**Kick-off: remote-controlled water rescue buoy**

Our customer fits out patrol boats and harbour launches. Their crews lose minutes launching a boat for one swimmer. They want a powered buoy that is thrown in, driven out by radio, and held on to while it brings people back.

**Volume and cost.** 300 a year. Factory cost at most 3,500 dollars.

**Stowage.** It lives in a deck locker 1,600 x 500 x 500 mm; anything tall may come off by hand. Two people lift it, so 25 kg at most, ready to go.

**Rescue**
- At least 80 kg of flotation beyond its own weight. It must still float with its inside flooded.
- Six or more places to hold. Any one of them may be loaded with 150 kg.
- Nothing wider than 10 mm may reach a turning blade from below.
- Anyone beside it can shut it off by hand; the operator can stop it by radio.

**Performance**
- 40 km/h unladen, from 4.5 kW. At least 8 minutes at full power.
- It steers, and backs away from a swimmer.
- Control from 1 km, with a forward picture and speech both ways.
- A day marker reaching 750 mm above the keel, and a light for night.

**Handling.** It is thrown from decks up to 3 m high, may land upside down, and must right itself. Crews drag it over slipways.

**Environment.** Seawater and sun; electrical parts to IP67.

**Interfaces.** The customer's power system is 44.4 V nominal. Their charger gives 50.4 V at 12 A and should be plugged in without opening the buoy. A battery change at the station must need no tools.

Processes and suppliers are open. I want a layout, the load path from a handle into the structure, and an honest list of what still needs testing.

## Design

**What the brief asks in numbers**

- One handle: 150 kg x 9.81 = 1,472 N.
- Motor: 4,500 W at 12,000 rpm (1,257 rad/s) = 3.6 N m.
- Battery: about 115 A at full power, allowing for losses. Eight minutes need 15.3 Ah.
- Bottom: I take a slam of 50 kPa. A 3 m throw can't be settled on paper.

**1. Keep the propulsion inside the hull**

An open propeller under the keel is simple. But the buoy stands about 420 mm from keel to camera, and even a 100 mm propeller with a 10 mm guard all round adds 120 mm. That makes 540 mm in a 500 mm locker, with the guard dragged over slipways. Two small jets could steer by thrust alone, but double the motors, shafts and seals. One pump jet in a stern tunnel wins on cost.

**2. Dry hull below, foam above**

A sealed hull alone floats well until it leaks. I put a planing hull below, and over its deck a foam float under a fabric cover. Its core is 55 litres at 32 g/l, or 1.8 kg; solid moulded foam at 100 g/l would weigh 5.5 kg. Flooded, the core still lifts 53 kg against a 20 kg boat. The battery lies low under a half-round top, which helps righting.

**3. Take the swimmer's pull past the cloth**

Eight handles are sewn to the cover. Under each of two cross straps a 25 mm girth drops through niches in the float, and hooks to steel chainplates, bolted to a frame forward and to knees aft. With the full 1,472 N on one side:

- handle, two legs of 38 x 1.5: 13 MPa
- girth, 25 x 1.5: 39 MPa; it breaks at 10 kN, the hook at 5 kN
- chainplate beside its eye, (18 − 8) x 3: 49 MPa
- frame under two M5 bolts, 2 x 5 x 6: 25 MPa

Screwing the handles to the deck would need sealed holes at every handle, and hard points beside the swimmer.

**4. Formed shells with close frames**

Hull, deck and hatch are vacuum-formed with 3 mm walls in ASA, which stands sun. Injection tools this long can't be repaid at 300 a year, and laminating costs hours per shell. Forming asks for draft: 3 degrees in the tunnel, 4 on the sides. Thin plastic needs support, so laser-cut ABS frames leave no bottom bay over 107 mm long between the first bow frame and the tunnel. The slam then gives about 0.35 x 0.05 x 107² / 3² = 22 MPa, at nominal thickness; ASA yields at about 40. Forming thins the sheet, so the starting thickness that leaves 3 mm has to be worked out.

**5. Pump and shaft**

- The bore is 70 mm and the outlet 43. At 26 l/s the jet leaves at 17.9 m/s, so at 40 km/h (11.1 m/s) it pushes with 26 x (17.9 − 11.1) = 177 N.
- The cast 316 impeller has three blades and 0.3 mm at its tips. Seven vanes straighten the flow.
- The 316 shaft carries 3.6 N m through a 7 mm coupling seat: 53 MPa, ignoring its flat. Counted as 6.5 mm for the flat, and at the 4.5 N m peak, it sees 83 MPa; 316 yields in shear at about 120.
- Two angular contact bearings take 600 N of thrust; a water-lubricated bush carries the tail. The bearings' life at 12,000 rpm has to be worked out from the maker's load rating. Bearings and two pressure seals form a cartridge built on the bench.
- The motor is rated at 3.6 N m, exactly the need, with 4.5 at peak. Water cooling is therefore essential.
- Six grate bars leave gaps of 7.5 mm at most.
- Behind the vanes, which alone would pass 19 mm, a grille of two rings on six spokes lets through 7 at most. It is printed in one with the outlet, ahead of its narrows: 26 l/s through 2,400 mm² is 11 m/s there, against 17.9 in the jet.

**6. Steering and backing off**

A nozzle swings 28 degrees each way, and a scoop drops over the jet for reverse. Reversing the motor instead would run pump and vanes backwards. Each movement has a 5 N m waterproof servo in the dry hull, with its rod passing through a bellows.

| | Needed | Rated there | Peak |
|---|---|---|---|
| Nozzle at full lock | 3.9 N m | 4.8 | 8.3 in mid-stroke |
| Scoop lowered | 2.6 N m | 4.7 | 9.3 |

The scoop's servo arm ends near dead centre, where it gains leverage. The pump is held to 40% speed in reverse.

**7. Power, stops and signals**

Twelve bought 20 Ah cells in series give 44.4 V; 20 / 115 h is 10.4 minutes. Power passes a fuse, a safety switch and the speed controller in 16 mm² cable. Two magnetic switches in series on the transom cut everything: each is closed only under a magnet, and a cord along its side of the buoy pulls that magnet off. A latching type would need a magnet brought to it. A single switch would need the port cord led across the jet, and each cord would hold the magnet against the other. In the locker one magnet stays off, to spare the battery; pushing it on arms the buoy. The radio stop opens the motor and servo supplies only, so radio and strobe stay alive.

The motor's supply runs to starboard, most signals to port. The 418 MHz whip and the intercom stand on a sealed tower, clear of the deck. Pump pressure drives water through 4 mm bore hose to the controller, the motor jacket and overboard.

**Making at 300 a year**

- Intake duct and guide vane ring: investment-cast A356, machined only at joints and seats.
- Outlet, nozzle and scoop: printed PA12, with no tools to pay for.
- Frames, trays, grate and plates: laser-cut.
- Shaft, housings, jacket and mount: turned.
- Float skin: pressed foam, then poured full.
- Cover: curved panels stretched over pads, flat ones cut.
- Bought: motor, servos, cells, bearings, seals, connectors, webbing, hooks and latches.

**Assembly**

1. Bond the bow frames and fore bulkhead into the hull; fit transom fittings and ride plate.
2. Lower in the duct with its servos; bond stringers, aft frames and knees.
3. Slide the shaft cartridge in from inside; add pump, nozzle and scoop from aft.
4. Screw on the grate and bond the deck.
5. Through the 600 x 210 hatch, fit electronics trays, motor and battery. They come out the same way.
6. Latch the hatch, set on the float, pull on the cover, hook the girths and close the zip. Lace the stop cords through the skirts' eyelets to their magnets.

To reach the battery, unscrew mast and antenna, unplug the camera, cast off the ropes, open zip and hooks, lift out the float and turn eight wing latches.

**Check against the brief**

- Locker: met; about 1,390 x 445 x 440 mm with the scoop down and mast and antenna off.
- 25 kg: design weight 20 kg, but the parts may add up to nearer 23; to be tested on the scales.
- 80 kg flotation: met on an estimated 119 litres, which leaves 96 to 99 kg; to be tested afloat. The 150 kg is a pull rating; the buoy can't hold that weight clear of the water.
- Afloat when flooded: met, 53 kg of lift.
- Six holds: met, eight.
- 150 kg on any hold: met by calculation from girth to frame: 49 MPa in 316 that yields at about 200, and 25 in ABS that yields at about 40. The frames' glue lines and all stitching are to be tested, above all at the four side handles, whose load crosses 1 mm cloth to reach a girth.
- 10 mm from below: met, 7.5 at the grate. From aft the outlet's grille keeps a swimmer's fingers out, with 7 at most; the thrust it costs comes off the 177 N and is to be measured, and so is how fast shredded weed clogs it.
- Stop by hand: provided, by a cord along each side. Drawn 60 mm out between eyelets 208 mm apart, it takes up 2 x (√(104² + 60²) − 104) = 32 mm and carries as much as the hand pulls. The magnet holds 30 N on a seat 3 mm deep. The cord comes to it round the stern's corner, so it can't draw it straight off, but tips it over its rim, 9 mm from the middle. Pulling 7 mm above the seat and about 40 degrees forward, it needs 30 x 9 / (7 x cos 40°) = 50 N. With half the pull lost to friction, that is 100 N by hand; whether a tired swimmer manages it is to be tested. Whether the magnets hold through a throw, and while people use the grips above the cords, is to be tested. Stop by radio: provided in the boat; to be tested once there is a handset.
- 4.5 kW: not shown yet. The motor's rating just equals the need, with no continuous torque to spare; an eight-minute run on its water jacket has to prove it, or a larger motor goes in.
- 40 km/h: to be tested; thrust is calculated, hull drag isn't.
- 8 minutes: met by capacity, 10.4. But full speed takes 12,000 / 300 = 40 V plus losses; the same run must show that the draining cells still give it, or the motor needs more rpm/V.
- Steering and reverse: torque met; handling to be tested.
- 1 km control, picture and speech: missed so far. The operator's handset and screen aren't in the model; they have to be worked out, with their stop button, the receiver for the 5.8 GHz picture and the radio that carries speech. Range is then to be tested; the picture may fade before the control link.
- Marker: met, a flag on a sprung wire mast, about 870 mm above the keel. Night light: met, by a strobe round the camera and, since the float hides that from astern, by an all-round light with its own battery at the masthead, twisted on before the throw. It weighs 9 g; whether the mast still springs back under that weight is to be tested.
- 3 m throw, self-righting and slipways: to be tested. The grate bars hang 20 mm under the keel and take the dragging aft; forward the bare ASA keel rubs, and needs a wear strip, which isn't in the model yet.
- Seawater, sun and IP67: to be tested. So is the control board's temperature with both servos stalled in a hot hull.
- 44.4 V and charger: met, through a transom socket rated 16 A against 12; full cells stand at 12 x 4.2 = 50.4 V.
- Battery change without tools: met, but slow, because the float sits over the hatch. Daily charging needs no opening; whether the station can live with the slow change is still to be asked of the customer.
- 300 a year: the processes suit it.
- 3,500 dollars: not costed; parts and labour have to be priced before release. Formed shells, laser-cut frames, printed tail parts and a single pump serve it.

design.py (build123d, millimetres) builds the pieces and their assembly, and ends with product, the parts list, where each made piece names the folder of its shop programs. Its other words: bodies: what moves as one, the first standing still; joins: how the copies of a body hold; joints: a tree, each at 0 in the pose drawn; stops: copies that meet at the end of a range; loops: pins that close a linkage; cables: drawn only; order: each copy with the way it comes from, and how far; show: about six seconds of the product at work; along: threaded on before the wire is fixed; bends: pressed aside as the other moves; yearly: how many are made in a year; spec: the ratings, loads, sizes and flows of such a product; turn: leaves its place by turning; drives: what moves each axis; tools: tool points with their payload; balances: it walks, flies, swims or balances. Part 1 of 6:

FILE: design.py
"""Remote-controlled water rescue buoy: a pump-jet planing hull under a covered foam float. x runs aft from the bow, port is -y."""

import math
from bisect import bisect
from functools import cache

from build123d import *


# Hull
WALL = 3
LENGTH = 1350
KEEL_Z, SHEER_Z = 20, 172  # underside of the keel pad, top of the hull's flange
DECK_Z = SHEER_Z + WALL
PARALLEL_X = 760  # hull and cover keep one section aft of here
PAD_HALF, CHINE_Z, SHEER_HALF = 55, 58, 173
RIM_HALF, RIM_CORNER = 194, 14
DRAFT, SIDE_FLARE, STEM_RAKE = 3, 4, 30
CHINE_R, EDGE_R, FLANGE_R = 9, 7, 2
STEM_X, TRANSOM_X = 30, 1330  # at the sheer
# x, keel height, half width of the keel pad, chine height, half width at the sheer
HULL_ROWS = [(24, 149, 6, 160, 19), (40, 139, 6, 160, 36), (74, 116, 7, 159, 61), (141, 77, 7, 157, 94), (207, 55, 8, 156, 119), (300, 40, 9, 151, 144),
             (409, 28, 13, 134, 162), (475, 23, 19, 115, 167), (587, KEEL_Z, 37, 83, 172), (680, KEEL_Z, 51, 64, SHEER_HALF), (PARALLEL_X, KEEL_Z, PAD_HALF, CHINE_Z, SHEER_HALF)]
RIM_PLAN = [(2, 0), (10, 27), (31, 54), (74, 86), (141, 117), (207, 141), (281, 162), (409, 183), (580, 193), (PARALLEL_X, RIM_HALF)]
JET_X, JET_Z = 1210, 74  # middle of the pump bore on the tunnel's front wall
TUNNEL_HALF, TUNNEL_TOP, TUNNEL_R = 78, 140, 8

# Cover
CLOTH = 1
SEAM = 10  # allowance by which a panel laps under the next
HEM_Z = 166  # lower edge of the cover, under the rim
HEM_W, HEM_T, CLIP_W = 17, 1.5, 3  # aft of the bow pocket a heavy hem lies under the rim; notches in a clipped allowance
HEM_CLIP_XS, STERN_CLIPS, STERN_TAB_H = (400, 445, 490, 535, 580, 670), 20, SEAM + 2 * CLOTH
SHOULDER_Z = DECK_Z + 2 * CLOTH  # top of the cloth over the rim
STRING_EASE = 3  # the drawstring lies so much further out at the stem, where the rim is narrower
DOME_Z, DOME_LEAN = 170, 1.5  # the cover's arch springs here, leaning in by this angle
BOW_SEAM_X, POCKET_X, COVER_END_X, COVER_END_R = 345, 300, 1321, 3
ZIP_Z, ZIP_W, ZIP_GAP, ZIP_CHAIN = 188, 24, 8, 6.5  # round the foot of the arch: its tapes lap 8 under the cloth on each side
SLIDER_X, SLIDER, SLIDER_PULL = 372, (16, 7.5, 3), (22, 6, 1)
CROWN_Z, SHOULDER_R = 411, 1.5
# x, half width, height of the crown, fullness of the arch
COVER_ROWS = [(9, 19, 183, 1.9), (21, 38, 198, 1.9), (43, 60, 220, 1.85), (87, 88, 253, 1.8), (143, 113, 281, 1.8), (213, 138, 309, 1.8), (281, 157, 338, 1.85),
              (345, 169, 366, 1.95), (402, 177, 381, 2.05), (484, 184, 394, 2.2), (629, 189, 407, 2.35), (PARALLEL_X, 190, CROWN_Z, 2.35)]
POCKET_ROWS = [(4, 158), (65, 112), (162, 58), (230, 43), (330, 33)]  # x, lowest point of the bow pocket
OPENING_X, OPENING_L, OPENING_W, OPENING_R = 578, 64, 44, 4  # for the pod's cable and the antenna
SKIRT_FLARE, SKIRT_TOP, SKIRT_FLAT_X = 12, 174, 560
SKIRT_ROWS = [(304, 151), (380, 138), (460, 126), (SKIRT_FLAT_X, 119), (660, 120), (PARALLEL_X, 125), (850, 131), (930, 138), (1010, 146), (1090, 153), (1170, 159)]  # x, hem
SKIRT_EYES = [(403, 154), (611, 149), (835, 154)]  # x, z
ROPE_EYES = [(410, 199), (615, 199), (844, 199), (1055, 199)]
POCKET_EYE_X, POCKET_EYE_ANGLE = 160, 0.22  # x, and how far up the pocket's side
EYE_SMALL, EYE_LARGE = (6, 11), (10, 18)  # eyelets: hole, rim
EYE_SHEET = 0.25

# Webbing, grips and rings
WEB_T = 1.5
STRAP_W, HANDLE_W, BOW_STRIP_W, TAB_W = 50, 38, 28, 20
ROLLED = 315  # a handle is one straight length of tape, which rolls up by this angle to pass through its grip; 1472 N pull 13 MPa along each leg's warp
GIRTH_W, GIRTH_LAP, HOOK_L, HOOK_R = 25, 45, 42, 5  # a girth is stitched through the cloth under each cross strap, and hooked to the hull at both ends
STITCH_GAP, RING_LAPS = 0.2, 4  # between two stitched layers; runs of a cross strap that its tail doubles, 1.5 widths of flat overlap
FRONT_STRAP, REAR_STRAP = (402, 321), (1080, 350)  # x, and the height of the strap's ends
FORK_SPREAD, FORK_SEWN_Z, FORK_GRIP_Z = 82, 252, 176
HANDLE_XS, HANDLE_SPAN, HANDLE_TOP_Z, HANDLE_SEWN_Z, HANDLE_GRIP_Z = (623, 848), 154, 315, 256, 190
GRIP_D, GRIP_BORE, GRIP_L, GRIP_OUT = 22, 16, 135, 15  # a plain bore of 200 mm2, which a handle's leg of 57 passes rolled up
GRIP_RIBS, GRIP_RIB_PITCH, GRIP_RIB_W, GRIP_RIB_H, GRIP_SLOT = 14, 6, 3, 1.2, (2.4, 6)  # slots between the ribs: width, and height of their floor over the axis
GRIP_NOTCH, GRIP_SEAM_D, GRIP_SEAM_Z = (7, 5), 1.4, 3  # a notch across each end, by depth and half its height, and a seam between them along each side
RING_WIRE, RING_W, BOW_RING_W = 5, 43, 31  # D-rings: wire, clear width
BOW_STRIP, MID_STRIP, STERN_STRIP = (22, 110), (618, 845), (1108, 1220)  # from x, to x
TAB_XS, TAB_Z, TAB_L = (74, 141, 207, 281), 184, 22
BUNGEE_D, ROPE_D, DRAWSTRING_D = 4.5, 5, 3
STITCH_D, STITCH_IN, SEAM_D, BINDING_D = 0.8, 3, 1.5, 4  # rows of stitches lie this far inside the webbing's edges
WRAP_D, WRAP_PITCH = 2, 9  # spiral wrap on the pod's cable
BUNGEE_BOW = 0.085  # taut over the tapering nose, each strand bows forward by this part of its x

# Mast, flag, pod and antenna
MAST_X, MAST_D, MAST_TOP = 480, 3, 904
MAST_LIGHT = 16, 34, 10  # diameter, height, and depth of its socket over the top of the flag's sleeve
MAST_SOCKET, MAST_ENGAGED, MAST_THREAD = 12, 6, 8  # a plain socket keeps the bending off the thread
COIL_Z, COIL_TURNS, COIL_PITCH, COIL_BEND_R, MAST_BEND = 472, 5, 8, 3.3, 75
SLEEVE_D, SLEEVE_L = 7, 132
FLAG_T, FLAG_HOIST, FLAG_FLY, FLAG_FOLD_R = 0.5, 120, 168, 6
FLAG_FOLD_LEAN, FLAG_FOLD_ANGLE, FLAG_HEADING = 30, 166, 24
POD_L, POD_D, POD_NOSE_D, POD_TILT, POD_NOSE_L = 110, 42, 30, 11, 50
CAMERA_D, CAMERA_L, BEZEL_D, BEZEL_L = 20, 96, 27, 4
FLAP_W, POD_BORE = 32, 19.4
STROBE_LEAD_D, STROBE_LEAD_R = 2, 11  # the strobe's lead lies in a groove beside the camera
POD_FOOT = 36, 24
ANTENNA_D, ANTENNA_TIP, ANTENNA_KNEE = 3.5, (560, 484), 415  # x and z of its tip, height of its bend

# Deck, hatch and frames
HATCH_X, HATCH_L, HATCH_W, HATCH_R, HATCH_LAND = 944, 600, 210, 30, 24
COAMING_H, HATCH_CROWN, COAMING_DRAFT, COAMING_R = 15, 15, 12, 6
LATCH_EDGE, LATCH_PITCH = 11, 220  # eight quarter-turn latches; between them the gasket lifts the hatch's edge by 0.2
LATCH_BUSH, LATCH_STUD, LATCH_PIN, LATCH_PIN_Z, LATCH_WING = 7, 4, (1.5, 6.4), -12, (18, 2.5, 11)  # the cross pin's diameter and length
RECEPTACLE_D, RECEPTACLE_L, RECEPTACLE_HEAD_D = 8, 12, 10
GASKET_T, GASKET_GAP = 3, 2  # closed-cell foam under the hatch and both lids; stops at each latch and screw hold it at 33% squeeze
HATCH_Z = DECK_Z + COAMING_H + GASKET_GAP
FLOAT_GAP, FLOAT_WALL, FLOAT_BASE_T, FLOAT_DRAFT, FLOAT_NOSE_X, FLOAT_END_R = 0.2, 6, 8, 1, 130, 22
CORE_LITRES, CORE_DENSITY = 55, 32  # of the poured foam; grams a litre
WELL_X, WELL_L, WELL_W = 572, 96, 110  # foot of the well under the cover's opening
DRAIN_W, DRAIN_H = 20, 5  # lets the well run empty to both sides
POST_D, POST_STUD, POST_STUD_L = 14, 8, 12
FOOT_D, FOOT_FLATS, FOOT_H, FOOT_SEAT, FOOT_STUD_L = 40, 34, 5, (26, 1.6), 18  # the post's blind socket; its seat leaves an O-ring squeezed 20%
FOOT_THREAD, FOOT_HOLE, FOOT_RELIEF, FOOT_WASHER = 16, 16.2, (13.6, 2.5), (17, 50, 3)
PANEL_THREAD, PANEL_HOLE = 12, 12.2  # sockets, vents and unions are M12 x 1.5
LARGE_THREAD, LARGE_HOLE = 20, 20.25  # but the battery's power sockets and the pushrods' ports M20 x 1.5
TOWER_X, TOWER_L, TOWER_W, TOWER_R, TOWER_TOP, TOWER_DRAFT = 574, 70, 82, 8, 350, 1  # stands in the well, and keeps its fittings dry and within reach
TOWER_FOOT, TOWER_HOLE = (84, 104, 10), 52
TOWER_FITTINGS = {"pod": (578, 17), "intercom": (562, -16), "antenna": (596, -2), "vent": (553, 25)}  # x, y
RECEIVER_X, RECEIVER_D, RECEIVER_H = 400, 54, 14
TRANSOM_FITTINGS = {"switch": (138, -72), "drain": (-102, -108), "charge": (-105, -24), "outlet": (104, -72)}  # across, down from the sheer
CLEAT_AT, CLEAT_L, CLEAT_STUDS = (122, -50), 64, 24
STOP_HEAD, STOP_EYE, STOP_CORD_D = [(9, 4), (9, 10), (7, 10), (6, 13)], 7, 3  # a hand stop's magnet sits on the cone of its switch's head; height of the cord's hole in it
BOND, LAP_PLAY = 0.1, 0.4  # glue line under the frames, play where they cross
STRINGER_Y, STRINGER_T, STRINGER_FROM, STRINGER_TO, STRINGER_TOE = 45, 10, 640, 1108, 8  # their aft ends are bonded on the base of the duct, and so carry the motor
FORE_BULKHEAD_T, AFT_BULKHEAD_T, AFT_BULKHEAD_X = 6, 10, 860
FRAME_PITCH, FRAME_DEPTH, FRAME_SIDE, LIMBER_R = 77, 32, 18, 5  # five frames ahead of the fore bulkhead
BATTERY_FRAME_X, MOTOR_FRAME_X, MOTOR_NOTCH = 750, 970, (72, 19, 8)  # with the knees they leave no bay over 107 long: a slam of 50 kPa puts 22 MPa in the bottom
KNEE_PITCH, KNEE_TOE, KNEE_R = 100, (20, 15), 12  # two pairs of knees beside the duct; length and height of the toe that passes under the steering rod
ANCHOR_IN, ANCHOR_SIDE, ANCHOR_BOLT_ZS = 15, 32, (142, 158)  # a chainplate stands so far inside the skin, on a frame this wide; 1472 N bear with 25 MPa on its bolts
CHAINPLATE_W, CHAINPLATE_T, CHAINPLATE_EYE, CHAINPLATE_EYE_Z, DECK_SLOT = 18, 3, 8, 186, (21.5, 3.2)  # the deck's adhesive seals it in its slot
NICHE_W, NICHE_R, NICHE_GAP = 56, 8, 1.5  # room in the float's side for a girth, its hook and two fingers
TRAY_Z, TRAY_T, TRAY_HALF, STOP_H, TRAY_GAP = 58, 2, 92, 14, 2  # three trays, each of which comes out through the hatch
SIDE_TRAY_FROM, SIDE_TRAY_TO, SIDE_TRAY_IN, SIDE_TRAY_OUT = 826, 1075, 38, 150
BATTERY_SCREW_XS, SIDE_SCREW_XS, BULKHEAD_SCREW_Y = (672, 872), (906, 1018), 99
CLEAR = {3: 3.4, 4: 4.5, 5: 5.5, 8: 9}  # clearance holes
PITCH = {3: 0.5, 4: 0.7, 5: 0.8, 8: 1.25, PANEL_THREAD: 1.5, FOOT_THREAD: 1.5, LARGE_THREAD: 1.5}
LEAD = 0.5  # lead-in chamfers
INSERT_L = {3: 6, 4: 8}  # heat-set inserts, in holes 1 over the thread

# Pump; lengths run aft along the shaft from the tunnel's front wall
BORE, OUTLET_D, TIP_GAP = 70, 43, 0.3
INTAKE_X, INTAKE_L, INTAKE_R = 1117, 126, 10
DUCT_WALL, BASE_HALF, BASE_LAND, BASE_T, BASE_LUG_W, BASE_BOSS_H, DUCT_TAP_L = 4, 52, 19, 5, 12, 15, 10
BASE_SCREWS = [(INTAKE_X + x, side * 44) for x in (-67, 0, 69) for side in (-1, 1)]
# sections of the intake: (x, z) of its roof and of its floor, fullness
DUCT_ROWS = [((1048, 19), (1180, 19), 7), ((1096, 50), (1182, 27), 5), ((1132, 82), (1186, 33), 3.5), ((1166, 104), (1192, 37), 2.5), ((1190, 109), (1199, 39), 2.1)]
TIE_OFFSET, TIE_L, TIE_EAR_R, DUCT_FLANGE_T = 32.5, 90, 6.5, 17  # four long screws hold the pump together
TIE_SLEEVE, SLEEVE_BOND, VANE_EAR_T = (5.3, 8), 0.15, 10  # they bear through bonded steel sleeves on the guide vane ring's ears, and clamp no plastic
DUCT_PAD, DUCT_PAD_Z = (40, 11), -41.5
# the flange that is bedded on the tunnel's wall: y and z of its corners
DUCT_PLATE, DUCT_PLATE_T = [(-50, -47), (40, -47), (73, 14), (73, 34), (30, 57), (-22, 57), (-46, 36), (-72, -22), (-72, -39)], 8
SPIGOT_D, SPIGOT_X, WALL_HOLE_D, PUMP_SHOULDER_X = 78, -12, 79, 2.5  # the spigot bottoms in the duct, whatever the wall's thickness
PUMP_RING_X, PUMP_RING_D, PUMP_GROOVE_D = -8, 74, 74.8  # its O-ring is squeezed 20%
PUMP_D, REGISTER_D, REGISTER_L, SLIP = 82, 76, 3, 0.05
STATOR_X, OUTLET_X, PIVOT_X = 38, 66, 110
BOSS_X, BOSS_D, BOSS_FLANGE_T, BOSS_NOSE_X, SHAFT_HOLE = -132, 38, 8, -48, 14
BOSS_HOLLOW_D, BOSS_THROAT_X, BOSS_RIB_T = 20, -54, 8  # the boss is cast hollow and fed through its ribs; the hollow's rim keeps the seals in
FLANGE_D, FLANGE_FLATS, FLANGE_T, FLANGE_PCD = 86, 66, 5, 76  # bearing housing and motor mount
CARTRIDGE_D, CARTRIDGE_TO, PILOT_D, PILOT_L, CHAMBER_D = 30, -97, 39, 4, 18
CARTRIDGE_SCREW_Y, CARTRIDGE_SCREW_SUNK = 26, 0.3  # two screws of its own hold the cartridge while the motor is off
CARTRIDGE_RING_X, CARTRIDGE_RING_D, CARTRIDGE_GROOVE_D = -116.5, 26, 26.8  # an O-ring, squeezed 20%, shuts the way round the bearing housing
BEARING_D, BEARING_W, BEARING_X, SEAL_X = 22, 7, -135, -112  # two 708 angular contact bearings on k5 in H7 take 600 N of thrust; two 12 x 22 x 7 pressure seals
CAP_D, CAP_T, CAP_GAP, CAP_PCD, CAP_TAP_L = 38, 3, 0.2, 31, 5.6  # the cap stands clear of the housing, so that its screws clamp the outer rings
BEARING_SPACER, BEARING_NUT, FINE_PITCH = (8.1, 12, 3), (13, 4), 0.75  # a nut clamps the inner rings, which gives the pair its ground-in preload
NUT_THREAD_FROM, NUT_RELIEF, COUPLING_SEAT_D = -145, (-137.5, -136), 7  # the nut passes over the coupling's seat
SEAT_CONE = 30  # leads the seals' lips from 8 up to 12, and seats the impeller
SHAFT_D, SEAL_LAND_D, JOURNAL_D, SEAT_PLAY = 8, 11.95, 5.95, 0.02
SHAFT_FROM, IMPELLER_X, THREAD_FROM, JOURNAL_X, SHAFT_TO = -159, 8, 33, 47, 63
FLAT_L, FLAT_DEPTH = 11, 0.5
KEY_W, KEY_L, KEY_DEPTH, KEY_X = 2, 16, 1.2, 20  # DIN 6885 A 2 x 2
HUB_L, HUB_NOSE_D, HUB_D = 27, 20, 26
BLADES, BLADE_WRAP, BLADE_FROM, BLADE_T, BLADE_COVE = 3, 112, 7, 3.2, 1.5
BLADE_PITCH = 44, 54
VANES, VANE_T, CONE_FROM, CONE_TO, CONE_TIP_D, NUT_ROOM, FLUSH_D = 7, 2.5, 27, 48, 10, (20, 11), 5
VANE_L, VANE_ROWS = 24, [(9, 54), (36, 27)]  # radius, and the angle at which a vane meets the swirl there; it leaves the water straight
BUSH_D, BUSH_BORE, BUSH_L, BUSH_SEAT = 10, 6, 12, 10.04
TAP_X, TAP_FLAT, TAP_FLAT_L = 54, 40, 12  # pressure tap for the cooling water
ANODE_D, ANODE_H = 22, 14  # on a like flat to starboard; the zinc wastes in place of the aluminium
NOZZLE_WALL, LIP_X, OUTLET_FLANGE_T = 3.5, 6, 12
GRILLE_RADII, GRILLE_T, GRILLE_L = (16.5, 25.5), 2, 6  # two rings round the tail cone let nothing wider than 7 through to the vanes
PIVOT_D, PIVOT_L, PIVOT_BOSS_D, PIVOT_PLAY = 5, 6, 12, 0.3  # shoulder screws 5 x 6, M4
STEER_BOSS_Z, STEER_ENTRY, STEER_EXIT, STEER_WALL = 32, (7, 28.5), (36, 23), 3  # entry and exit: length from the pivot, radius
STEER_ARM, STEER_ROD_Z, STEER_RANGE, STEER_STOP = 50, -29, 28, 10  # a stop on each side takes a knock off rod and servo
BUCKET_LUG_Y, BUCKET_WALL, BUCKET_SWING, BUCKET_CRANK = 48, 3, 70, 30
SCOOP_AT, SCOOP_R, SCOOP_FROM, SCOOP_TO, CHEEK_KNEE = (29, -9), 35, 68, -55, (34, -14)  # lowered, it throws the jet forward, 35 degrees down, under the ride plate
BUCKET_ARM, BUCKET_ARM_ANGLE = 25, 123  # its servo's arm ends near dead centre, and there holds 1.9 times its torque
HEEL_L, HEEL_W, CRANK_W, BUCKET_STOP_H = 27, 14, 11, 11  # one stop meets the bucket's heel when it is down, and its crank when it is up
SERVO_X, SERVO_ARM, SERVO_ARM_Z, BALL_W, ROD_D, ROD_END_L, ROD_IN, ROD_THREAD, ROD_PORT_BORE = -62, 30, 18.4, 7, 4, 21, 8, 14, 16
ROD_PORT_AT, ROD_PORT_L = [(-55, -29), (56, 24)], 18  # y and z, in the middle of each rod's swing
BELLOWS_LS, BELLOWS_FOLDS, BELLOWS_WALL = (84, 68), 8, 1.2  # steering, bucket
SERVO_L, SERVO_W, SERVO_AXIS, SERVO_HOLES, SERVO_EAR_T = 40.4, 20, 10.1, (49.5, 10), 2.5  # standard servo case
SERVO_PLATE_T, SERVO_PLATE_HOLES = 4, [(-22, -22), (8, -22)]
GRATE_T, BARS, BAR_T, BAR_PITCH, BAR_DEEPEST_X, BAR_TO, BAR_TAB, BAR_TAB_X = 4, 6, 3, 10.4, 1190, 1262, 9, 72.5
RIDE_FROM, RIDE_TO, RIDE_T, RIDE_WING, RIDE_BOLT, RIDE_BOLT_XS = 1222, 1310, 2.5, 58, 46, (1242, 1298)  # it ends ahead of the steering rod's screw, and stays on when the pump comes out
RIDE_PAD_T, RIDE_GAP, RIDE_PAD_W = 1.5, 1.2, 22  # the pads take up the formed hull's scatter, and have round noses
NOSE_T, GRATE_RAMP, RIDE_RAMP = 0.4, 28, 15  # grate and ride plate meet the water with a thin edge and a ramp of 8 degrees or less

# Motor
MOTOR_X, MOTOR_D, MOTOR_L, MOTOR_SHAFT_L, MOTOR_PCD = -196, 56, 110, 25, 30
MOTOR_PILOT_D, MOTOR_PILOT_L = 18, 2  # centres the motor in its mount, h7 in H7
MOUNT_D, MOUNT_FLOOR, WINDOW_L, WINDOW_W, WINDOW_X = 45, 5, 34, 10, -165
COUPLING_D, COUPLING_HUB, COUPLING_GAP = 25, 11, 12
JACKET_X, JACKET_L, JACKET_D, JACKET_BORE, JACKET_ROOM_D, JACKET_LAND, JACKET_PORT = -290, 84, 72, 56.2, 60, 9, 15
O_RING_CORD, O_RING_GROOVE, O_RING_AT, JACKET_FLAT = 2, (59.2, 2.65), 4.5, 35

# Battery and electronics
BATTERY_X, CELLS, CELL_T, CELL_W, CELL_H, POLE_Y, POLE_H, LINK_T, LINK_W = 772, 12, 17, 148, 62, 58, 4, 1.5, 24
CELL_PITCH, CELL_FRAME_T = 18, 3  # sponge between the cells takes their tolerance and swelling; the poles stand 1 over the frame
END_PLATE_T, END_PLATE_H, BAND_W, BAND_T, BAND_PITCH = 3, 56, 12, 0.6, 30  # two bands hold the stack between end plates
POTTING_H, POTTING_LITRES, POTTING_DENSITY = 57, 0.14, 200  # rigid foam fills the gap to the case all round: 12 g press on it with 0.07 MPa; grams a litre
CELL_BAR_L, CELL_BAR_T, CELL_BAR_Y, WIRE_NOTCH = 162, 6, 40.5, (4, 12)  # two bars between lid and cell frame hold the cells down, clear of the management board
CASE_WALL, CASE_GAP, CASE_H, CASE_DRAFT, CASE_R, CASE_FLANGE, CASE_LID_T, PAD_T = 2, 3, 83, 3, 5, 8.5, 2, 3
CASE_L, CASE_W = CELLS * CELL_PITCH + 2 * (CASE_GAP + CASE_WALL), CELL_W + 2 * (CASE_GAP + CASE_WALL)
# The management board hangs on the aluminium lid, which is its heat sink: 13 W for a whole charge at full power warm both by 23 K at most
BMS_X, BMS_SIZE, BMS_HOLES = 3, (110, 70, 10), [(a * 46, b * 28) for a in (-1, 1) for b in (-1, 1)]
GUARD_X, GUARD_SIZE = -66, (24, 16, 8)  # the charge line's fuse and blocking diode
POLE, POLE_PLAY, POLE_TAP_L = (12, 20), 0.6, 7
CASE_SCREW_EDGE, CASE_SCREW_PITCH, CASE_SCREW_END, SPACER_D = 4, 66, 34, 6
LID_FITTINGS = {"plus": (99, 28, LARGE_HOLE), "minus": (99, -6, LARGE_HOLE), "charge": (-96, 22, PANEL_HOLE), "vent": (-96, -6, PANEL_HOLE)}
SLING_SLACK, PAD_L = 16, 93  # the lifting sling passes under the case, between two pads
BATTERY_STRAP_XS, BATTERY_STRAP_W = (706, 838), 25
# units on the tray: middle, size, and how far out the two fixing holes lie
ESC = (1005, 80), (104, 56, 34), 58
SAFETY_SWITCH = (985, 130), (74, 36, 28), 43
FUSE = (878, 124), (58, 26, 22), 35
CONVERTER = (868, -127), (46, 46, 36), 29
UNIT_EAR_T = 3
BOX_AT, BOX_L, BOX_W, BOX_H, BOX_WALL, BOX_R, BOX_DRAFT, BOX_LUG_H = (987, -96), 120, 84, 45, 3, 6, 1.5, 10
BOX_FEET = [(a * 28, b * 22) for a in (-1, 1) for b in (-1, 1)]  # they straddle the motor frame, so that the heads of their screws hang free under the tray
BOX_LID_T, PILOT_HOLE = 3, 2.3
BOX_PORT_PITCH, BOX_PORT_ROWS = (36, 26), [("switch", "pod", "antenna"), ("bucket", "controller", "receiver"), ("steering", "intercom", "power")]  # sockets on the lid
BOARD_L, BOARD_W, BOARD_T, BOARD_Z, BOARD_HOLE = 94, 66, 1.6, 14, 3.2
BOARD_HOLES = [(a * 43, b * 29) for a in (-1, 1) for b in (-1, 1)]
SOCKETS = {"antenna": (-33, 27), "receiver": (-33, 16), "pod": (-33, 1), "intercom": (-33, -11), "power": (-33, -24),
           "controller": (33, 25), "switch": (33, 13), "bucket": (33, -3), "steering": (33, -19)}  # on the board


# ---------------------------------------------------------------- curves and sections

X, Y, Z = Vector(1, 0, 0), Vector(0, 1, 0), Vector(0, 0, 1)
BASE = (Align.CENTER, Align.CENTER, Align.MIN)
TOP = (Align.CENTER, Align.CENTER, Align.MAX)
SIDES = PORT, STARBOARD = -1, 1
FAR = 2000


def sin(degrees):
    return math.sin(math.radians(degrees))


def cos(degrees):
    return math.cos(math.radians(degrees))


def tan(degrees):
    return math.tan(math.radians(degrees))


def along(rows, x, level_end=True):
    """The columns of a table at x, on curves that pass through its rows and never overshoot them."""
    if level_end and x >= rows[-1][0]:
        return rows[-1][1:]
    k = min(max(bisect([row[0] for row in rows], x) - 1, 0), len(rows) - 2)
    step = rows[k + 1][0] - rows[k][0]
    t, values = (x - rows[k][0]) / step, []
    for column in range(1, len(rows[0])):
        rates = [(b[column] - a[column]) / (b[0] - a[0]) for a, b in zip(rows, rows[1:])]
        slopes = [rates[0], *(2 * p * q / (p + q) if p * q > 0 else 0 for p, q in zip(rates, rates[1:])), 0 if level_end else rates[-1]]
        values.append((1 + 2 * t) * (1 - t) ** 2 * rows[k][column] + t * t * (3 - 2 * t) * rows[k + 1][column] + t * (1 - t) * step * ((1 - t) * slopes[k] - t * slopes[k + 1]))
    return values


def stations(start, end, count):
    """Places for the sections of a loft, closer together toward its ends."""
    return [start + (end - start) * (0.15 * t + 0.85 * t * t * (3 - 2 * t)) for t in (k / (count - 1) for k in range(count))]


def normal_of(surface, x, t):
    """Outward normal of surface(x, t), t running from port to starboard over its top."""
    return (surface(x + 0.1, t) - surface(x - 0.1, t)).cross(surface(x, t + 0.001) - surface(x, t - 0.001)).normalized()


def inset_point(point, normal, inset):
    """The point of the same cross-section that lies `inset` under the surface."""
    across = Vector(0, normal.Y, normal.Z)
    return point - across * (inset / across.dot(across))


def facing(point, normal, x_dir=X):
    """A place at the point with z along the normal."""
    normal = Vector(normal).normalized()
    return Plane(point, x_dir - normal * x_dir.dot(normal), normal).location


def half_section(points):
    """A closed (r, z) outline, to be revolved about z."""
    return Face(Wire.make_polygon([(r, 0, z) for r, z in points]))


def make_turned(*outline):
    with BuildPart() as part:
        revolve(half_section(outline), Axis.Z)
    return part.part


def tapped(d, depth):
    """The room of a blind tapped hole under z = 0, with its tap drill and that drill's point."""
    core, drilled = (d - PITCH[d]) / 2, depth + 3 * PITCH[d]
    return make_turned((0, 0), (d / 2, 0), (d / 2, -depth), (core, -depth), (core, -drilled), (0, -drilled - core / tan(59)))


@cache
def rim_line():
    """Points and outward normals of the starboard rim, from the stem to the parallel body."""
    curve = Edge.make_spline([(x, y, 0) for x, y in RIM_PLAN], [Y, X], scale=False)
    return [(curve @ (k / 400), Z.cross(curve % (k / 400))) for k in range(401)]


def rim_at(x, grow=0):
    """Point and outward normal of the starboard rim at x."""
    if x >= PARALLEL_X:
        return Vector(x, RIM_HALF + grow, 0), Y
    line = [(point + normal * grow, normal) for point, normal in rim_line()]
    k = max(bisect([point.X for point, _ in line], x), 1)
    (a, normal), (b, _) = line[k - 1], line[k]
    return a + (b - a) * ((x - a.X) / (b.X - a.X)), normal


def rim_outline(grow, z, corner=None):
    side = [point + normal * grow + Z * z for point, normal in rim_line()[::10]]
    bow = Edge.make_spline([Vector(p.X, -p.Y, z) for p in side[:0:-1]] + side, [-X, X], scale=False)
    half, end = RIM_HALF + grow, LENGTH - 1 + grow
    corners = [bow @ 1, (end, half, z), (end, -half, z), bow @ 0]
    face = Face(Wire([bow, *(Edge.make_line(a, b) for a, b in zip(corners, corners[1:]))]))
    return face.fillet_2d(corner or RIM_CORNER + grow, face.vertices().group_by(Axis.X)[-1])


def hull_corners(x):
    """Middle of the keel, edge of its pad, chine and top of the side, to starboard."""
    keel, pad, chine, sheer = along(HULL_ROWS, x)
    top = SHEER_Z + 10
    return [Vector(x, 0, keel), Vector(x, pad, keel), Vector(x, sheer - (SHEER_Z - chine) * tan(SIDE_FLARE), chine), Vector(x, sheer + 10 * tan(SIDE_FLARE), top)]


def hull_section(x, inset):
    corners, moved = hull_corners(x), []
    runs = [b - a for a, b in zip(hull_corners(x - 0.1), hull_corners(x + 0.1))]
    for k in (1, 2, 3):
        a = runs[k].cross(corners[k] - corners[k - 1]).normalized()
        b, depth = (runs[k].cross(corners[k + 1] - corners[k]).normalized(), inset) if k < 3 else (Z, 0)
        det = a.Y * b.Z - a.Z * b.Y
        moved.append(corners[k] + Vector(0, inset * b.Z - depth * a.Z, depth * a.Y - inset * b.Y) / det)
    face = Face(Wire.make_polygon([Vector(x, -p.Y, p.Z) for p in moved[::-1]] + moved))
    return face.fillet_2d(CHINE_R - inset, face.vertices().filter_by(lambda v: v.Z < SHEER_Z))


def cover_point(x, turn):
    """A point of the cover; turn is 0 on the crown and -1 or 1 at the foot of the port or starboard side."""
    half, crown, fullness = along(COVER_ROWS, x)
    across, up = sin(90 * turn), cos(90 * turn)
    reach = (abs(across) ** fullness + abs(up) ** fullness) ** (1 / fullness)
    rise = (crown - DOME_Z) * up / reach
    return Vector(x, (half - rise * tan(DOME_LEAN)) * across / reach, DOME_Z + rise)


def turn_at(x, z, side=PORT):
    """Where the cover's side is z high."""
    low, high = 0, 1
    for _ in range(24):
        middle = (low + high) / 2
        low, high = (middle, high) if cover_point(x, middle).Z > z else (low, middle)
    return side * low


def on_cover(x, turn, lift=0):
    return cover_point(x, turn) + normal_of(cover_point, x, turn) * lift


def cover_section(x, inset):
    points = [inset_point(cover_point(x, k / 10), normal_of(cover_point, x, k / 10), inset) for k in range(-10, 11)]
    points[0].Z = points[-1].Z = DOME_Z
    return Face(Wire([Edge.make_spline(points, parameters=list(range(21))), Edge.make_line(points[-1], points[0])]))


def pocket_point(x, turn):
    """A point of the bow pocket; turn is 0 under the keel and 1 or -1 at the port or starboard rim."""
    depth = HEM_Z - along(POCKET_ROWS, x, level_end=False)[0]
    vee = (math.hypot(turn, 0.15) - 0.15) / (math.hypot(1, 0.15) - 0.15)
    return Vector(x, -turn * rim_at(x)[0].Y, HEM_Z - depth * (1 - 0.7 * vee - 0.3 * turn**2))


def pocket_section(x, inset):
    turns = [math.copysign(abs(k / 8) ** 1.3, k) for k in range(-8, 9)]
    points = [inset_point(pocket_point(x, t), normal_of(pocket_point, x, t), inset) for t in turns]
    corners = [points[-1], Vector(x, points[-1].Y, SHEER_Z + 20 + inset), Vector(x, points[0].Y, SHEER_Z + 20 + inset), points[0]]
    return Face(Wire([Edge.make_spline(points, parameters=turns), *(Edge.make_line(a, b) for a, b in zip(corners, corners[1:]))]))


# ---------------------------------------------------------------- bands of webbing and cloth
# A band is cut flat and laid over rolled folds. Its course is a list of stops on its middle: (point, normal of the run that follows, width).
# Its zones are (rungs, fold): a rung is (left edge, right edge, normal); a fold is (axis, angle, radius), or None where the band is flat.


def fold_rungs(entry, leave, axis, angle, radius):
    """Rungs round a fold, from the rung where it begins to the two edge points where it ends."""
    rungs, normal, steps = [], entry[2], max(4, round(abs(angle) / 15))
    for k in range(steps + 1):
        turned = normal.rotate(Axis((0, 0, 0), axis), angle * k / steps)
        shift = (turned - normal) * math.copysign(radius, angle)
        rungs.append((*(a + shift + axis * ((b - a).dot(axis) * k / steps) for a, b in zip(entry, leave)), turned))
    return rungs


def band_zones(stops, thick):
    points = [stop[0] for stop in stops]
    runs = [(b - a).normalized() for a, b in zip(points, points[1:])]
    normals = [(stop[1] - run * stop[1].dot(run)).normalized() for stop, run in zip(stops, runs)]
    lefts = [normal.cross(run) for normal, run in zip(normals, runs)]
    edges, creases = [], []
    for k, (point, _, width) in enumerate(stops):
        before, after = max(k - 1, 0), min(k, len(runs) - 1)
        left, crease = (lefts[before] + lefts[after]) / 2, normals[before].cross(normals[after])
        creases.append(crease.normalized() * math.copysign(1, crease.dot(left)) if crease.length > 1e-4 else None)
        across = creases[k] or left
        across = across * (width / 2 / across.dot(left))
        edges.append((point + across, point - across))
    zones, flat = [], [(*edges[0], normals[0])]
    for k in range(1, len(runs)):
        axis = creases[k]
        if axis is None:
            flat.append((*edges[k], normals[k]))
            continue
        angle = math.copysign(normals[k - 1].get_angle(normals[k]), normals[k - 1].cross(normals[k]).dot(axis))
        room = {(j, e): (edges[j][e] - points[k]).cross(axis).length for j in (k - 1, k + 1) for e in (0, 1)}
        setback = min(free * (0.5 if creases[j] else 0.6) - 0.56 * thick for (j, _), free in room.items())
        radius = math.floor(10 * (min(setback / tan(abs(angle) / 2), 1500) - thick / 2)) / 10 + thick / 2
        entry, leave = ([edges[k][e] + (edges[j][e] - edges[k][e]) * (radius * tan(abs(angle) / 2) / room[j, e]) for e in (0, 1)] for j in (k - 1, k + 1))
        rungs = fold_rungs((*entry, normals[k - 1]), leave, axis, angle, radius)
        zones += [(flat + rungs[:1], None), (rungs, (axis, angle, radius))]
        flat = rungs[-1:]
    return zones + [(flat + [(*edges[-1], normals[-1])], None)]


def flat_face(rungs):
    left, right = ([rung[e] for rung in rungs] for e in (0, 1))
    hems = [Edge.make_spline(edge) if len(edge) > 2 else Edge.make_line(*edge) for edge in (left, right)]
    return Face(Wire([Edge.make_line(right[0], left[0]), hems[0], Edge.make_line(left[-1], right[-1]), hems[1]]))


def band(zones, thick):
    def section(a, b, normal):
        half = normal * (thick / 2)
        return Face(Wire.make_polygon([a - half, b - half, b + half, a + half]))

    with BuildPart() as strip:
        for rungs, fold in zones:
            if fold:
                loft([section(*rung) for rung in rungs], clean=False)
            else:
                normal = rungs[0][2]
                extrude(flat_face(rungs).translate(normal * (-thick / 2)), thick, dir=normal, clean=False)
    return strip.part


def sewn(path):
    """Stops for webbing that lies on the cover, from (x, turn, width, layers under it)."""
    middles = [((a[0] + b[0]) / 2, (a[1] + b[1]) / 2) for a, b in zip(path, path[1:])]
    normals = [normal_of(cover_point, *middle) for middle in middles]
    sags = [(cover_point(*m) - (cover_point(*a[:2]) + cover_point(*b[:2])) / 2).dot(n) for m, n, a, b in zip(middles, normals, path, path[1:])]
    sags = [sags[0] / 2, *((a + b) / 2 for a, b in zip(sags, sags[1:])), sags[-1] / 2]
    return [(on_cover(x, turn, WEB_T * (layers + 0.5) + sag), normal, width) for (x, turn, width, layers), sag, normal in zip(path, sags, normals + normals[-1:])]


def backward(stops):
    return [(stop[0], before[1], stop[2]) for stop, before in zip(stops[::-1], stops[-2::-1] + stops[:1])]


def flipped(stops):
    """The same course on the other side of the boat."""
    return [(Vector(p.X, -p.Y, p.Z), Vector(n.X, -n.Y, n.Z), w) for p, n, w in stops]


LOOP_H = RING_WIRE + WEB_T  # between the middles of a loop's two layers


def looped(stops, laps, ramp=14):
    """Ends a course in a loop whose tail is turned under, and lies flat beneath the last `laps` runs to be box-stitched.
    Gives the stops, and the place of the bar in the loop, x pointing out of it."""
    lower, (before, normal, _), (end, _, width) = stops[-laps - 1:], *stops[-2:]
    run = (end - before).normalized()
    normal = (normal - run * normal.dot(run)).normalized()
    up, lift = normal * LOOP_H, WEB_T + STITCH_GAP
    upper = [(point + (after + ahead).normalized() * lift, after, w) for (point, after, w), (_, ahead, _) in zip(lower[:-1], lower[:1] + lower)]
    top, foot = end + up - run * 8, end + normal * lift - run * (8 + ramp)
    loop = [(foot, (top - foot).cross(normal.cross(run)), stops[-2][2]), (top, normal, width), (end + up, run, width)]
    tail = [(point, -after, w) for point, after, w in backward(lower)]
    tail[-1] = (tail[-1][0] * 0.85 + tail[-2][0] * 0.15, *tail[-1][1:])
    return stops[:-laps - 1] + upper + loop + tail, facing(end + up / 2 - run * (LOOP_H / 2), normal, run)


# ---------------------------------------------------------------- hull

JET = Pos(JET_X, 0, JET_Z) * Rot(0, DRAFT, 0)  # x aft along the shaft, from the tunnel's front wall
TRANSOM = Plane((TRANSOM_X, 0, SHEER_Z), Y, (cos(DRAFT), 0, -sin(DRAFT)))  # x to starboard, y up, z aft


@cache
def hull_body(inset):
    """The hull as a solid, `inset` under its outer face and 10 past the sheer."""
    with BuildPart() as tunnel:
        front, half = JET_X - JET_Z * tan(DRAFT) - inset / cos(DRAFT), TUNNEL_HALF + JET_Z * tan(DRAFT) + inset / cos(DRAFT)
        with BuildSketch():
            with Locations((front, 0)):
                Rectangle(200, 2 * half, align=(Align.MIN, Align.CENTER))
        extrude(amount=TUNNEL_TOP + inset, taper=DRAFT)
        fillet(tunnel.edges().filter_by(lambda e: e.center().Z > 1 and e.center().X < TRANSOM_X), TUNNEL_R + inset)
    with BuildPart() as stern:
        extrude(hull_section(PARALLEL_X, inset), LENGTH - PARALLEL_X, dir=X)
        split(bisect_by=TRANSOM.offset(-inset), keep=Keep.BOTTOM)
        add(tunnel.part, mode=Mode.SUBTRACT)
        sharp = [e for e in stern.edges() if e.center().X > JET_X - 20 and e.center().Z < SHEER_Z and creased(stern.part, e)]
        fillet(sharp, EDGE_R - inset)
    with BuildPart() as body:
        loft([hull_section(x, inset) for x in stations(HULL_ROWS[0][0], PARALLEL_X, 30)])
        split(bisect_by=Plane((STEM_X, 0, SHEER_Z), Y, (cos(STEM_RAKE), 0, sin(STEM_RAKE))).offset(inset))
        add(stern.part)
    return body.part


def creased(solid, edge):
    """Whether the two faces at this edge meet at an angle."""
    a, b = (face.normal_at(edge @ 0.5) for face in solid.faces() if any(edge.is_same(e) for e in face.edges()))
    return a.get_angle(b) > 10


def flanged_hull(inset):
    """The hull with the flange that the deck is bonded to."""
    under = SHEER_Z - WALL + inset
    with BuildPart() as body:
        add(hull_body(inset))
        extrude(rim_outline(inset, under), 20, dir=Z)
        flange = body.faces().filter_by(Plane.XY).sort_by(Axis.Z)[-2]
        fillet(flange.inner_wires()[0].edges(), FLANGE_R + inset)
    return body.part


def make_hull():
    with BuildPart() as hull:
        add(flanged_hull(0))
        split(bisect_by=Plane.XY.offset(SHEER_Z + 5), keep=Keep.BOTTOM)
        add(flanged_hull(WALL), mode=Mode.SUBTRACT)
        for place, d in hull_holes():
            with Locations(place):
                Cylinder(d / 2, 4 * WALL, mode=Mode.SUBTRACT)
        with BuildSketch(Plane.XY.offset(KEEL_Z - 1)):
            with Locations((INTAKE_X, 0)):
                RectangleRounded(INTAKE_L, BORE, INTAKE_R)
        extrude(amount=WALL + 2, mode=Mode.SUBTRACT)
    return hull.part


# ---------------------------------------------------------------- cover


@cache
def dome(inset, start=COVER_ROWS[0][0], lean=0, corner=COVER_END_R):
    """The arch of the cover as a solid, `inset` under its outer face."""
    with BuildPart() as aft:
        extrude(cover_section(PARALLEL_X, inset), LENGTH - PARALLEL_X, dir=X)
        split(bisect_by=Plane((COVER_END_X, 0, DOME_Z), Y, (cos(lean), 0, sin(lean))).offset(-inset), keep=Keep.BOTTOM)
        fillet(aft.faces().sort_by(Axis.X)[-1].edges().sort_by(Axis.Z)[-1], corner - inset)
    with BuildPart() as body:
        loft([cover_section(x, inset) for x in stations(start, PARALLEL_X, 30)])
        split(bisect_by=Plane.YZ.offset(start + 1 + inset))
        add(aft.part)
    return body.part


@cache
def cover_body(inset):
    """The arch with its shoulder over the rim, reaching 20 under the hem."""
    with BuildPart() as body:
        extrude(rim_outline(HEM_T + CLOTH - inset, SHOULDER_Z - inset), SHOULDER_Z - HEM_Z + 20 + inset, dir=-Z)
        add(dome(inset))
    return body.part


def back_body(inset):
    """The same from just ahead of the bow's seam, with the crease over the shoulder eased."""
    with BuildPart() as body:
        add(cover_body(inset))
        split(bisect_by=Plane.YZ.offset(BOW_SEAM_X - 20))
        shoulder = body.faces().filter_by(Plane.XY).sort_by(Axis.Z)[-1].edges()
        arch = [edge for face in body.faces() if face.bounding_box().max.Z > 2 * DOME_Z and face.center().X > BOW_SEAM_X for edge in face.edges()]
        fillet([edge for edge in shoulder if edge in arch], SHOULDER_R + inset)
    return body.part

def eye_on_cover(x, turn):
    return facing(cover_point(x, turn), normal_of(cover_point, x, turn))


COVER_EYES = [eye_on_cover(x, turn_at(x, z, side)) for side in SIDES for x, z in ROPE_EYES] + [eye_on_cover(MAST_X, 0)]
POCKET_EYES = [facing(pocket_point(POCKET_EYE_X, t), normal_of(pocket_point, POCKET_EYE_X, t)) for t in (POCKET_EYE_ANGLE, -POCKET_EYE_ANGLE)]
EYE_PUNCH = EYE_SMALL[0] + 2 * EYE_SHEET


def cover_shell(body):
    with BuildPart() as shell:
        add(body(0))
        add(body(CLOTH), mode=Mode.SUBTRACT)
        split(bisect_by=Plane.XY.offset(HEM_Z))
    return shell.part


def bow_body(inset):
    """The same ahead of the bow's seam; toward it, it runs in by one thickness, for the allowance."""
    with BuildPart() as allowance:
        add(cover_body(inset + CLOTH))
        split(bisect_by=Plane.YZ.offset(BOW_SEAM_X))
        split(bisect_by=Plane.YZ.offset(BOW_SEAM_X + 3 * SEAM + inset), keep=Keep.BOTTOM)
    with BuildPart() as body:
        add(cover_body(inset))
        split(bisect_by=Plane.YZ.offset(BOW_SEAM_X - SEAM), keep=Keep.BOTTOM)
        loft([body.faces().sort_by(Axis.X)[-1], allowance.faces().sort_by(Axis.X)[0]], ruled=True)
        add(allowance.part)
    return body.part


def make_bow_panel():
    with BuildPart() as panel:
        add(cover_shell(bow_body))
        split(bisect_by=Plane.YZ.offset(BOW_SEAM_X + SEAM), keep=Keep.BOTTOM)
    return panel.part


def make_rim_band():
    """From the zip over the rim to the hem."""
    with BuildPart() as strip:
        add(cover_shell(back_body))
        split(bisect_by=Plane.YZ.offset(BOW_SEAM_X))
        split(bisect_by=Plane.XY.offset(ZIP_Z - ZIP_GAP / 2), keep=Keep.BOTTOM)
    return strip.part


def make_zip():
    """Opens from the bow's seam round the stern and back, to reach the girths' hooks and to free the float. The rope's eyelets pass through its upper tape."""
    with BuildPart() as beside:
        with Locations(*[(0, 0, ZIP_Z + way * (ZIP_CHAIN + ZIP_W) / 2) for way in (-1, 1)]):
            Box(2 * FAR, FAR, ZIP_W)
        add(dome(CLOTH), mode=Mode.SUBTRACT)
    with BuildPart() as fastener:
        add(dome(0))
        add(dome(2 * CLOTH), mode=Mode.SUBTRACT)
        with Locations((BOW_SEAM_X + SEAM, 0, ZIP_Z)):
            Box(FAR, FAR, ZIP_W, align=(Align.MIN, Align.CENTER, Align.CENTER), mode=Mode.INTERSECT)
        add(beside.part, mode=Mode.SUBTRACT)
        with Locations(*COVER_EYES[:-1]):
            Cylinder(EYE_PUNCH / 2, 6 * CLOTH, mode=Mode.SUBTRACT)
        with Locations(eye_on_cover(SLIDER_X, turn_at(SLIDER_X, ZIP_Z)) * Pos(0, 0, SLIDER[2] - CLOTH / 2)):
            Box(*SLIDER, align=TOP)
            Box(*SLIDER_PULL, align=(Align.MIN, Align.CENTER, Align.CENTER))
    return fastener.part


def clipped(edges):
    """The tabs of a clipped allowance on these edges of a flat panel, taken anticlockwise: (place with x along the edge and y inward, length)."""
    return [(facing((a + b) / 2, Z, b - a), (b - a).length - CLIP_W) for a, b in edges]


def turned_up(place, length, thick, high):
    """Such a tab, folded up to this height over the panel's underside."""
    with BuildPart() as flap:
        with BuildSketch(Plane.YZ):
            with Locations((0, 2 * thick)):
                Circle(2 * thick)
                Circle(thick, mode=Mode.SUBTRACT)
                Rectangle(2 * thick, 2 * thick, align=Align.MAX, mode=Mode.INTERSECT)
            with Locations((-2 * thick, 2 * thick)):
                Rectangle(thick, high - 2 * thick, align=Align.MIN)
        extrude(amount=length / 2, both=True)
    return place * flap.part


def stern_flat():
    """The stern panel between its folds, with y up, and its tabs."""
    foot = turn_at(PARALLEL_X, ZIP_Z + ZIP_W / 2, STARBOARD)
    arch = [Vector(p.Y, p.Z) for p in (on_cover(COVER_END_X, foot * (1 - 2 * k / STERN_CLIPS), -2.7 * CLOTH) for k in range(STERN_CLIPS + 1))]
    corners = arch + [Vector(p.X, ZIP_Z + ZIP_GAP / 2) for p in (arch[-1], arch[0])]
    return Face(Wire.make_polygon(corners)), clipped(zip(arch, arch[1:]))


def make_stern_panel():
    """Cut flat; its allowance is turned forward inside the back panel."""
    flat, tabs = stern_flat()
    allowance = [turned_up(*flap, CLOTH, STERN_TAB_H) for flap in tabs]
    with BuildPart() as panel:
        extrude(flat, CLOTH, dir=Z)
        add(allowance)
    return panel.part


def arch_body(inset):
    """The arch, running on past the stern."""
    with BuildPart() as body:
        loft([cover_section(x, inset) for x in stations(COVER_ROWS[0][0], PARALLEL_X, 30)])
        extrude(cover_section(PARALLEL_X, inset), LENGTH + inset - PARALLEL_X, dir=X)
        split(bisect_by=Plane.YZ.offset(BOW_SEAM_X - 20 - inset))
    return body.part


def make_back_panel():
    """A plain arch over the zip, open at both ends."""
    with BuildPart() as panel:
        add(arch_body(0))
        with Locations((BOW_SEAM_X, 0, ZIP_Z + ZIP_GAP / 2)):
            Box(COVER_END_X - BOW_SEAM_X, FAR, FAR, align=(Align.MIN, Align.CENTER, Align.MIN), mode=Mode.INTERSECT)
        add(arch_body(CLOTH), mode=Mode.SUBTRACT)
        with Locations(*COVER_EYES):
            Cylinder(EYE_PUNCH / 2, 3 * CLOTH, mode=Mode.SUBTRACT)
        with BuildSketch(Plane.XY.offset(CROWN_Z + 5)):
            with Locations((OPENING_X, 0)):
                RectangleRounded(OPENING_L, OPENING_W, OPENING_R)
        extrude(amount=-30, mode=Mode.SUBTRACT)
    return panel.part


@cache
def pocket_body(inset):
    """Its allowance stands up round the rim, inside the bow panel."""
    with BuildPart() as body:
        loft([pocket_section(x, inset) for x in stations(POCKET_ROWS[0][0], POCKET_ROWS[-1][0], 22)])
        split(bisect_by=Plane((POCKET_ROWS[0][0] + 0.5, 0, HEM_Z), Y, (cos(STEM_RAKE), 0, sin(STEM_RAKE))).offset(inset))
        extrude(rim_outline(HEM_T - inset, HEM_Z - CLOTH + inset), 4 * SEAM, dir=Z)
        split(bisect_by=Plane.YZ.offset(POCKET_X + 2 * SEAM + inset), keep=Keep.BOTTOM)
    return body.part


def make_bow_pocket():
    with BuildPart() as pocket:
        add(pocket_body(0))
        split(bisect_by=Plane.XY.offset(HEM_Z + SEAM), keep=Keep.BOTTOM)
        split(bisect_by=Plane.YZ.offset(POCKET_X), keep=Keep.BOTTOM)
        add(pocket_body(CLOTH), mode=Mode.SUBTRACT)
        with Locations(*POCKET_EYES):
            Cylinder(EYE_PUNCH / 2, 4 * CLOTH, mode=Mode.SUBTRACT)
    return pocket.part


def hem_flat():
    """The hem between its folds, and its tabs; there are none at the bow's seam and the stern's corners."""
    end = LENGTH - 1
    xs = (POCKET_X, BOW_SEAM_X - CLOTH, BOW_SEAM_X + SEAM, *HEM_CLIP_XS, PARALLEL_X, end - RIM_CORNER)
    side = [rim_at(x, -HEM_T)[0] for x in xs]
    side += [Vector(end - RIM_CORNER, RIM_HALF - RIM_CORNER) + Vector(sin(a), cos(a)) * (RIM_CORNER - HEM_T) for a in (30, 60, 90)]
    corners = [Vector(p.X, -p.Y) for p in side] + side[::-1]
    flat = Face(Wire.make_polygon(corners)) - rim_outline(-HEM_W, 0, EDGE_R + FLANGE_R)
    return flat.face(), clipped((a, b) for a, b in zip(corners, corners[1:]) if (b - a).length > 2 * SEAM)


def make_hem():
    """Cut flat in heavy cloth; its allowance is turned up between the rim and the cover's edge"""
    flat, tabs = hem_flat()
    allowance = [turned_up(*flap, HEM_T, SEAM) for flap in tabs]
    with BuildPart() as hem:
        extrude(flat, HEM_T, dir=Z)
        add(allowance)
    return hem.part


def skirt_point(x, z, side):
    """Middle of the skirt's cloth at x and z, and its outward normal."""
    point, normal = rim_at(x if x < SKIRT_FLAT_X else PARALLEL_X, HEM_T + 1.5 * CLOTH + (SKIRT_TOP - z) * tan(SKIRT_FLARE))
    return Vector(x, side * point.Y, z), Vector(normal.X, side * normal.Y, tan(SKIRT_FLARE)).normalized()


@cache
def skirt_zones(side):
    ahead = [(a[0] + b[0]) / 2 for a, b in zip(SKIRT_ROWS, SKIRT_ROWS[1:])] + [SKIRT_ROWS[-1][0]]
    stops = [(skirt_point(x, (SKIRT_TOP + hem) / 2, side)[0], skirt_point(middle, SKIRT_TOP, side)[1], SKIRT_TOP - hem) for (x, hem), middle in zip(SKIRT_ROWS, ahead)]
    return band_zones(stops, CLOTH)


def skirt_eyes(side):
    """The eyelets' places on the skirt's outer face."""
    places = []
    for x, z in SKIRT_EYES:
        point = skirt_point(x, z, side)[0]
        left, _, normal = min((rung for rungs, _ in skirt_zones(side) for rung in rungs), key=lambda rung: abs(rung[0].X - x))
        places.append(facing(point + normal * (CLOTH / 2 - (point - left).dot(normal)), normal))
    return places


def make_skirt(side):
    with BuildPart() as skirt:
        add(band(skirt_zones(side), CLOTH), clean=False)
        with Locations(*skirt_eyes(side)):
            Cylinder(EYE_LARGE[0] / 2 + EYE_SHEET, 4 * CLOTH, mode=Mode.SUBTRACT)
    return skirt.part


def make_port_skirt():
    return make_skirt(PORT)


def make_starboard_skirt():
    return make_skirt(STARBOARD)


def make_eyelet(hole, rim):
    """An eyelet as set, with its washer; the cloth lies under z = 0."""
    r, width = hole / 2, (rim - hole) / 2
    with BuildPart() as eyelet:
        with BuildSketch(Plane.XZ):
            with BuildLine():
                ThreePointArc((r, 0), (r + width / 2, 0.45 * width), (r + width, 0))
                Polyline((r + width, 0), (r + EYE_SHEET, 0), (r + EYE_SHEET, -CLOTH), (r + width, -CLOTH), (r + width, -CLOTH - EYE_SHEET), (r, -CLOTH - EYE_SHEET), (r, 0))
            make_face()
        revolve(axis=Axis.Z)
    return eyelet.part


# ---------------------------------------------------------------- straps, handles, grips and rings


@cache
def cross_strap(x, end_z):
    """Zones of a cross strap, and the places of its port and starboard D-ring."""
    end, narrow = turn_at(x, end_z, STARBOARD), RING_W - 1
    runs = 7  # on each side of the crown; the last lies on the fork's webbing
    path = [(x, end * (k + 0.5) / runs, STRAP_W, 1.15 * (k == runs - 2)) for k in range(-2, runs - 1)] + [(x, end, narrow, 1.1)]
    half, ring = looped(sewn(path), RING_LAPS)
    stops = flipped(backward(half[2:]))[:-1] + half[1:]
    out, up = Plane(ring).x_dir, Plane(ring).z_dir
    port_ring = facing(*flipped([(ring.position, up, 0)])[0][:2], Vector(out.X, -out.Y, out.Z))
    return band_zones(stops, WEB_T), [port_ring, ring]


def make_front_strap():
    return band(cross_strap(*FRONT_STRAP)[0], WEB_T)


def make_rear_strap():
    return band(cross_strap(*REAR_STRAP)[0], WEB_T)


ANCHORS = [(x, side * round(along(HULL_ROWS, x)[3] - WALL - ANCHOR_IN)) for x, _ in (FRONT_STRAP, REAR_STRAP) for side in SIDES]


def niche_floor(y):
    return abs(y) - CHAINPLATE_W / 2 - NICHE_GAP


@cache
def girth(x, y):
    """Zones of a girth, and the places of its port and starboard hook. It lies under the cloth as far as the float's niches, and drops through them"""
    runs, edge = 6, min((k / 100 for k in range(100)), key=lambda turn: abs(cover_point(x, turn).Y - niche_floor(y) - NICHE_GAP))
    arch = sewn([(x, edge * (k + 0.5) / (runs - 0.5), GIRTH_W, -1.2 - CLOTH / WEB_T) for k in range(-2, runs)])
    eye = Vector(x, y, CHAINPLATE_EYE_Z)
    run = (eye - Vector(x, arch[-1][0].Y, arch[-1][0].Z)).normalized()
    out = X.cross(run)
    end = eye - run * ((CHAINPLATE_EYE - RING_WIRE - LOOP_H) / 2 - LEAD + HOOK_L) - out * (LOOP_H / 2)
    half, hook = looped(arch[:-1] + [(point, out, GIRTH_W) for point in (arch[-1][0], end - run * (GIRTH_LAP + GIRTH_W), end)], 1)
    port_hook = facing(*flipped([(hook.position, out, 0)])[0][:2], Vector(0, -run.Y, run.Z))
    return band_zones(flipped(backward(half[2:]))[:-1] + half[1:], WEB_T), [port_hook, hook]


def make_front_girth():
    return band(girth(*ANCHORS[1])[0], WEB_T)


def make_rear_girth():
    return band(girth(*ANCHORS[3])[0], WEB_T)


def make_snap_hook():
    """The bar lies along y, the hook points to +x; its gate is drawn shut"""
    half, corner = (GIRTH_W + RING_WIRE + 1) / 2, RING_WIRE * 0.7
    side = [Vector(0, half), Vector(3 * corner, half), Vector(HOOK_L - 2 * HOOK_R, HOOK_R), Vector(HOOK_L - HOOK_R, HOOK_R)]
    with BuildPart() as hook:
        with BuildLine() as path:
            line = FilletPolyline(*side[::-1], *[(p.X, -p.Y) for p in side], radius=corner)
            ThreePointArc(line @ 1, (HOOK_L, 0), line @ 0)
        with BuildSketch(Plane.XZ):
            Circle(RING_WIRE / 2)
        sweep(path=path.wire())
        with Locations(pointing((side[1] + side[2]) / 2, side[2] - side[1])):
            Cylinder(RING_WIRE / 2 + 0.5, (side[2] - side[1]).length - RING_WIRE)
    return hook.part


# a handle's bight: past the grip's end, part of the way up, angle by which the tape is rolled
BIGHT = [(12, 0.6, 70), (14, 0.38, 160), (13, 0.21, 240), (8, 0.075, 295), (0, 0.012, ROLLED), (-10, 0, ROLLED)]


def tape_section(point, across, normal, angle):
    """A section of a handle's tape at its full width, rolled by this angle with its edges toward the boat."""
    def skin(lift):
        if not angle:
            return [point + across * (HANDLE_W * k / 12) + normal * lift for k in range(-6, 7)]
        radius = HANDLE_W / math.radians(angle)
        centre = point - normal * (radius * (cos(angle / 2) - cos(ROLLED / 2)) / (1 - cos(ROLLED / 2)))
        return [centre + (across * sin(angle * k / 12) + normal * cos(angle * k / 12)) * (radius + lift) for k in range(-6, 7)]

    outer, inner = skin(WEB_T / 2), skin(-WEB_T / 2)[::-1]
    faces = [Edge.make_spline(points, parameters=list(range(13))) for points in (outer, inner)]
    return Face(Wire([faces[0], Edge.make_line(outer[-1], inner[0]), faces[1], Edge.make_line(inner[-1], outer[0])]))


def hanging(legs, middle):
    """A handle: the zones of its two sewn legs, the grip's place, and the sections from each leg down into the grip."""
    ends = [leg[-1][0] for leg in legs]
    normal = (ends[1] - ends[0]).cross(ends[0] - middle).normalized() * -math.copysign(1, middle.Y)
    run = normal.cross(Z).normalized() * math.copysign(1, middle.Y)
    up = run.cross(normal) * math.copysign(1, middle.Y)
    zones, bights = [band_zones(leg, WEB_T) for leg in legs], []
    for leg, end, way in zip(zones, ends, (-1, 1)):
        left, right, lying = leg[-1][0][-1]
        flare = way * (end + (left - right).cross(lying) / 2 - middle).dot(run) - HANDLE_SPAN / 2  # a slanting leg swings on outward before it turns in
        points = [end] + [middle + run * (way * (GRIP_L / 2 + out + flare * part)) + up * ((end - middle).dot(up) * part) for out, part, _ in BIGHT]
        steps = [(b - a).normalized() for a, b in zip(points, points[1:])]
        headings = [a + b for a, b in zip(steps, steps[1:])] + [run * -way]
        flat, rows = (end, (left - right).normalized(), lying, 0), [(point, normal.cross(heading).normalized(), normal, row[2]) for point, heading, row in zip(points[1:], headings, BIGHT)]
        bights.append([flat, [(a + b) / 2 for a, b in zip(flat, rows[0])], *rows])
    return zones, Plane(middle, run, up).location, bights
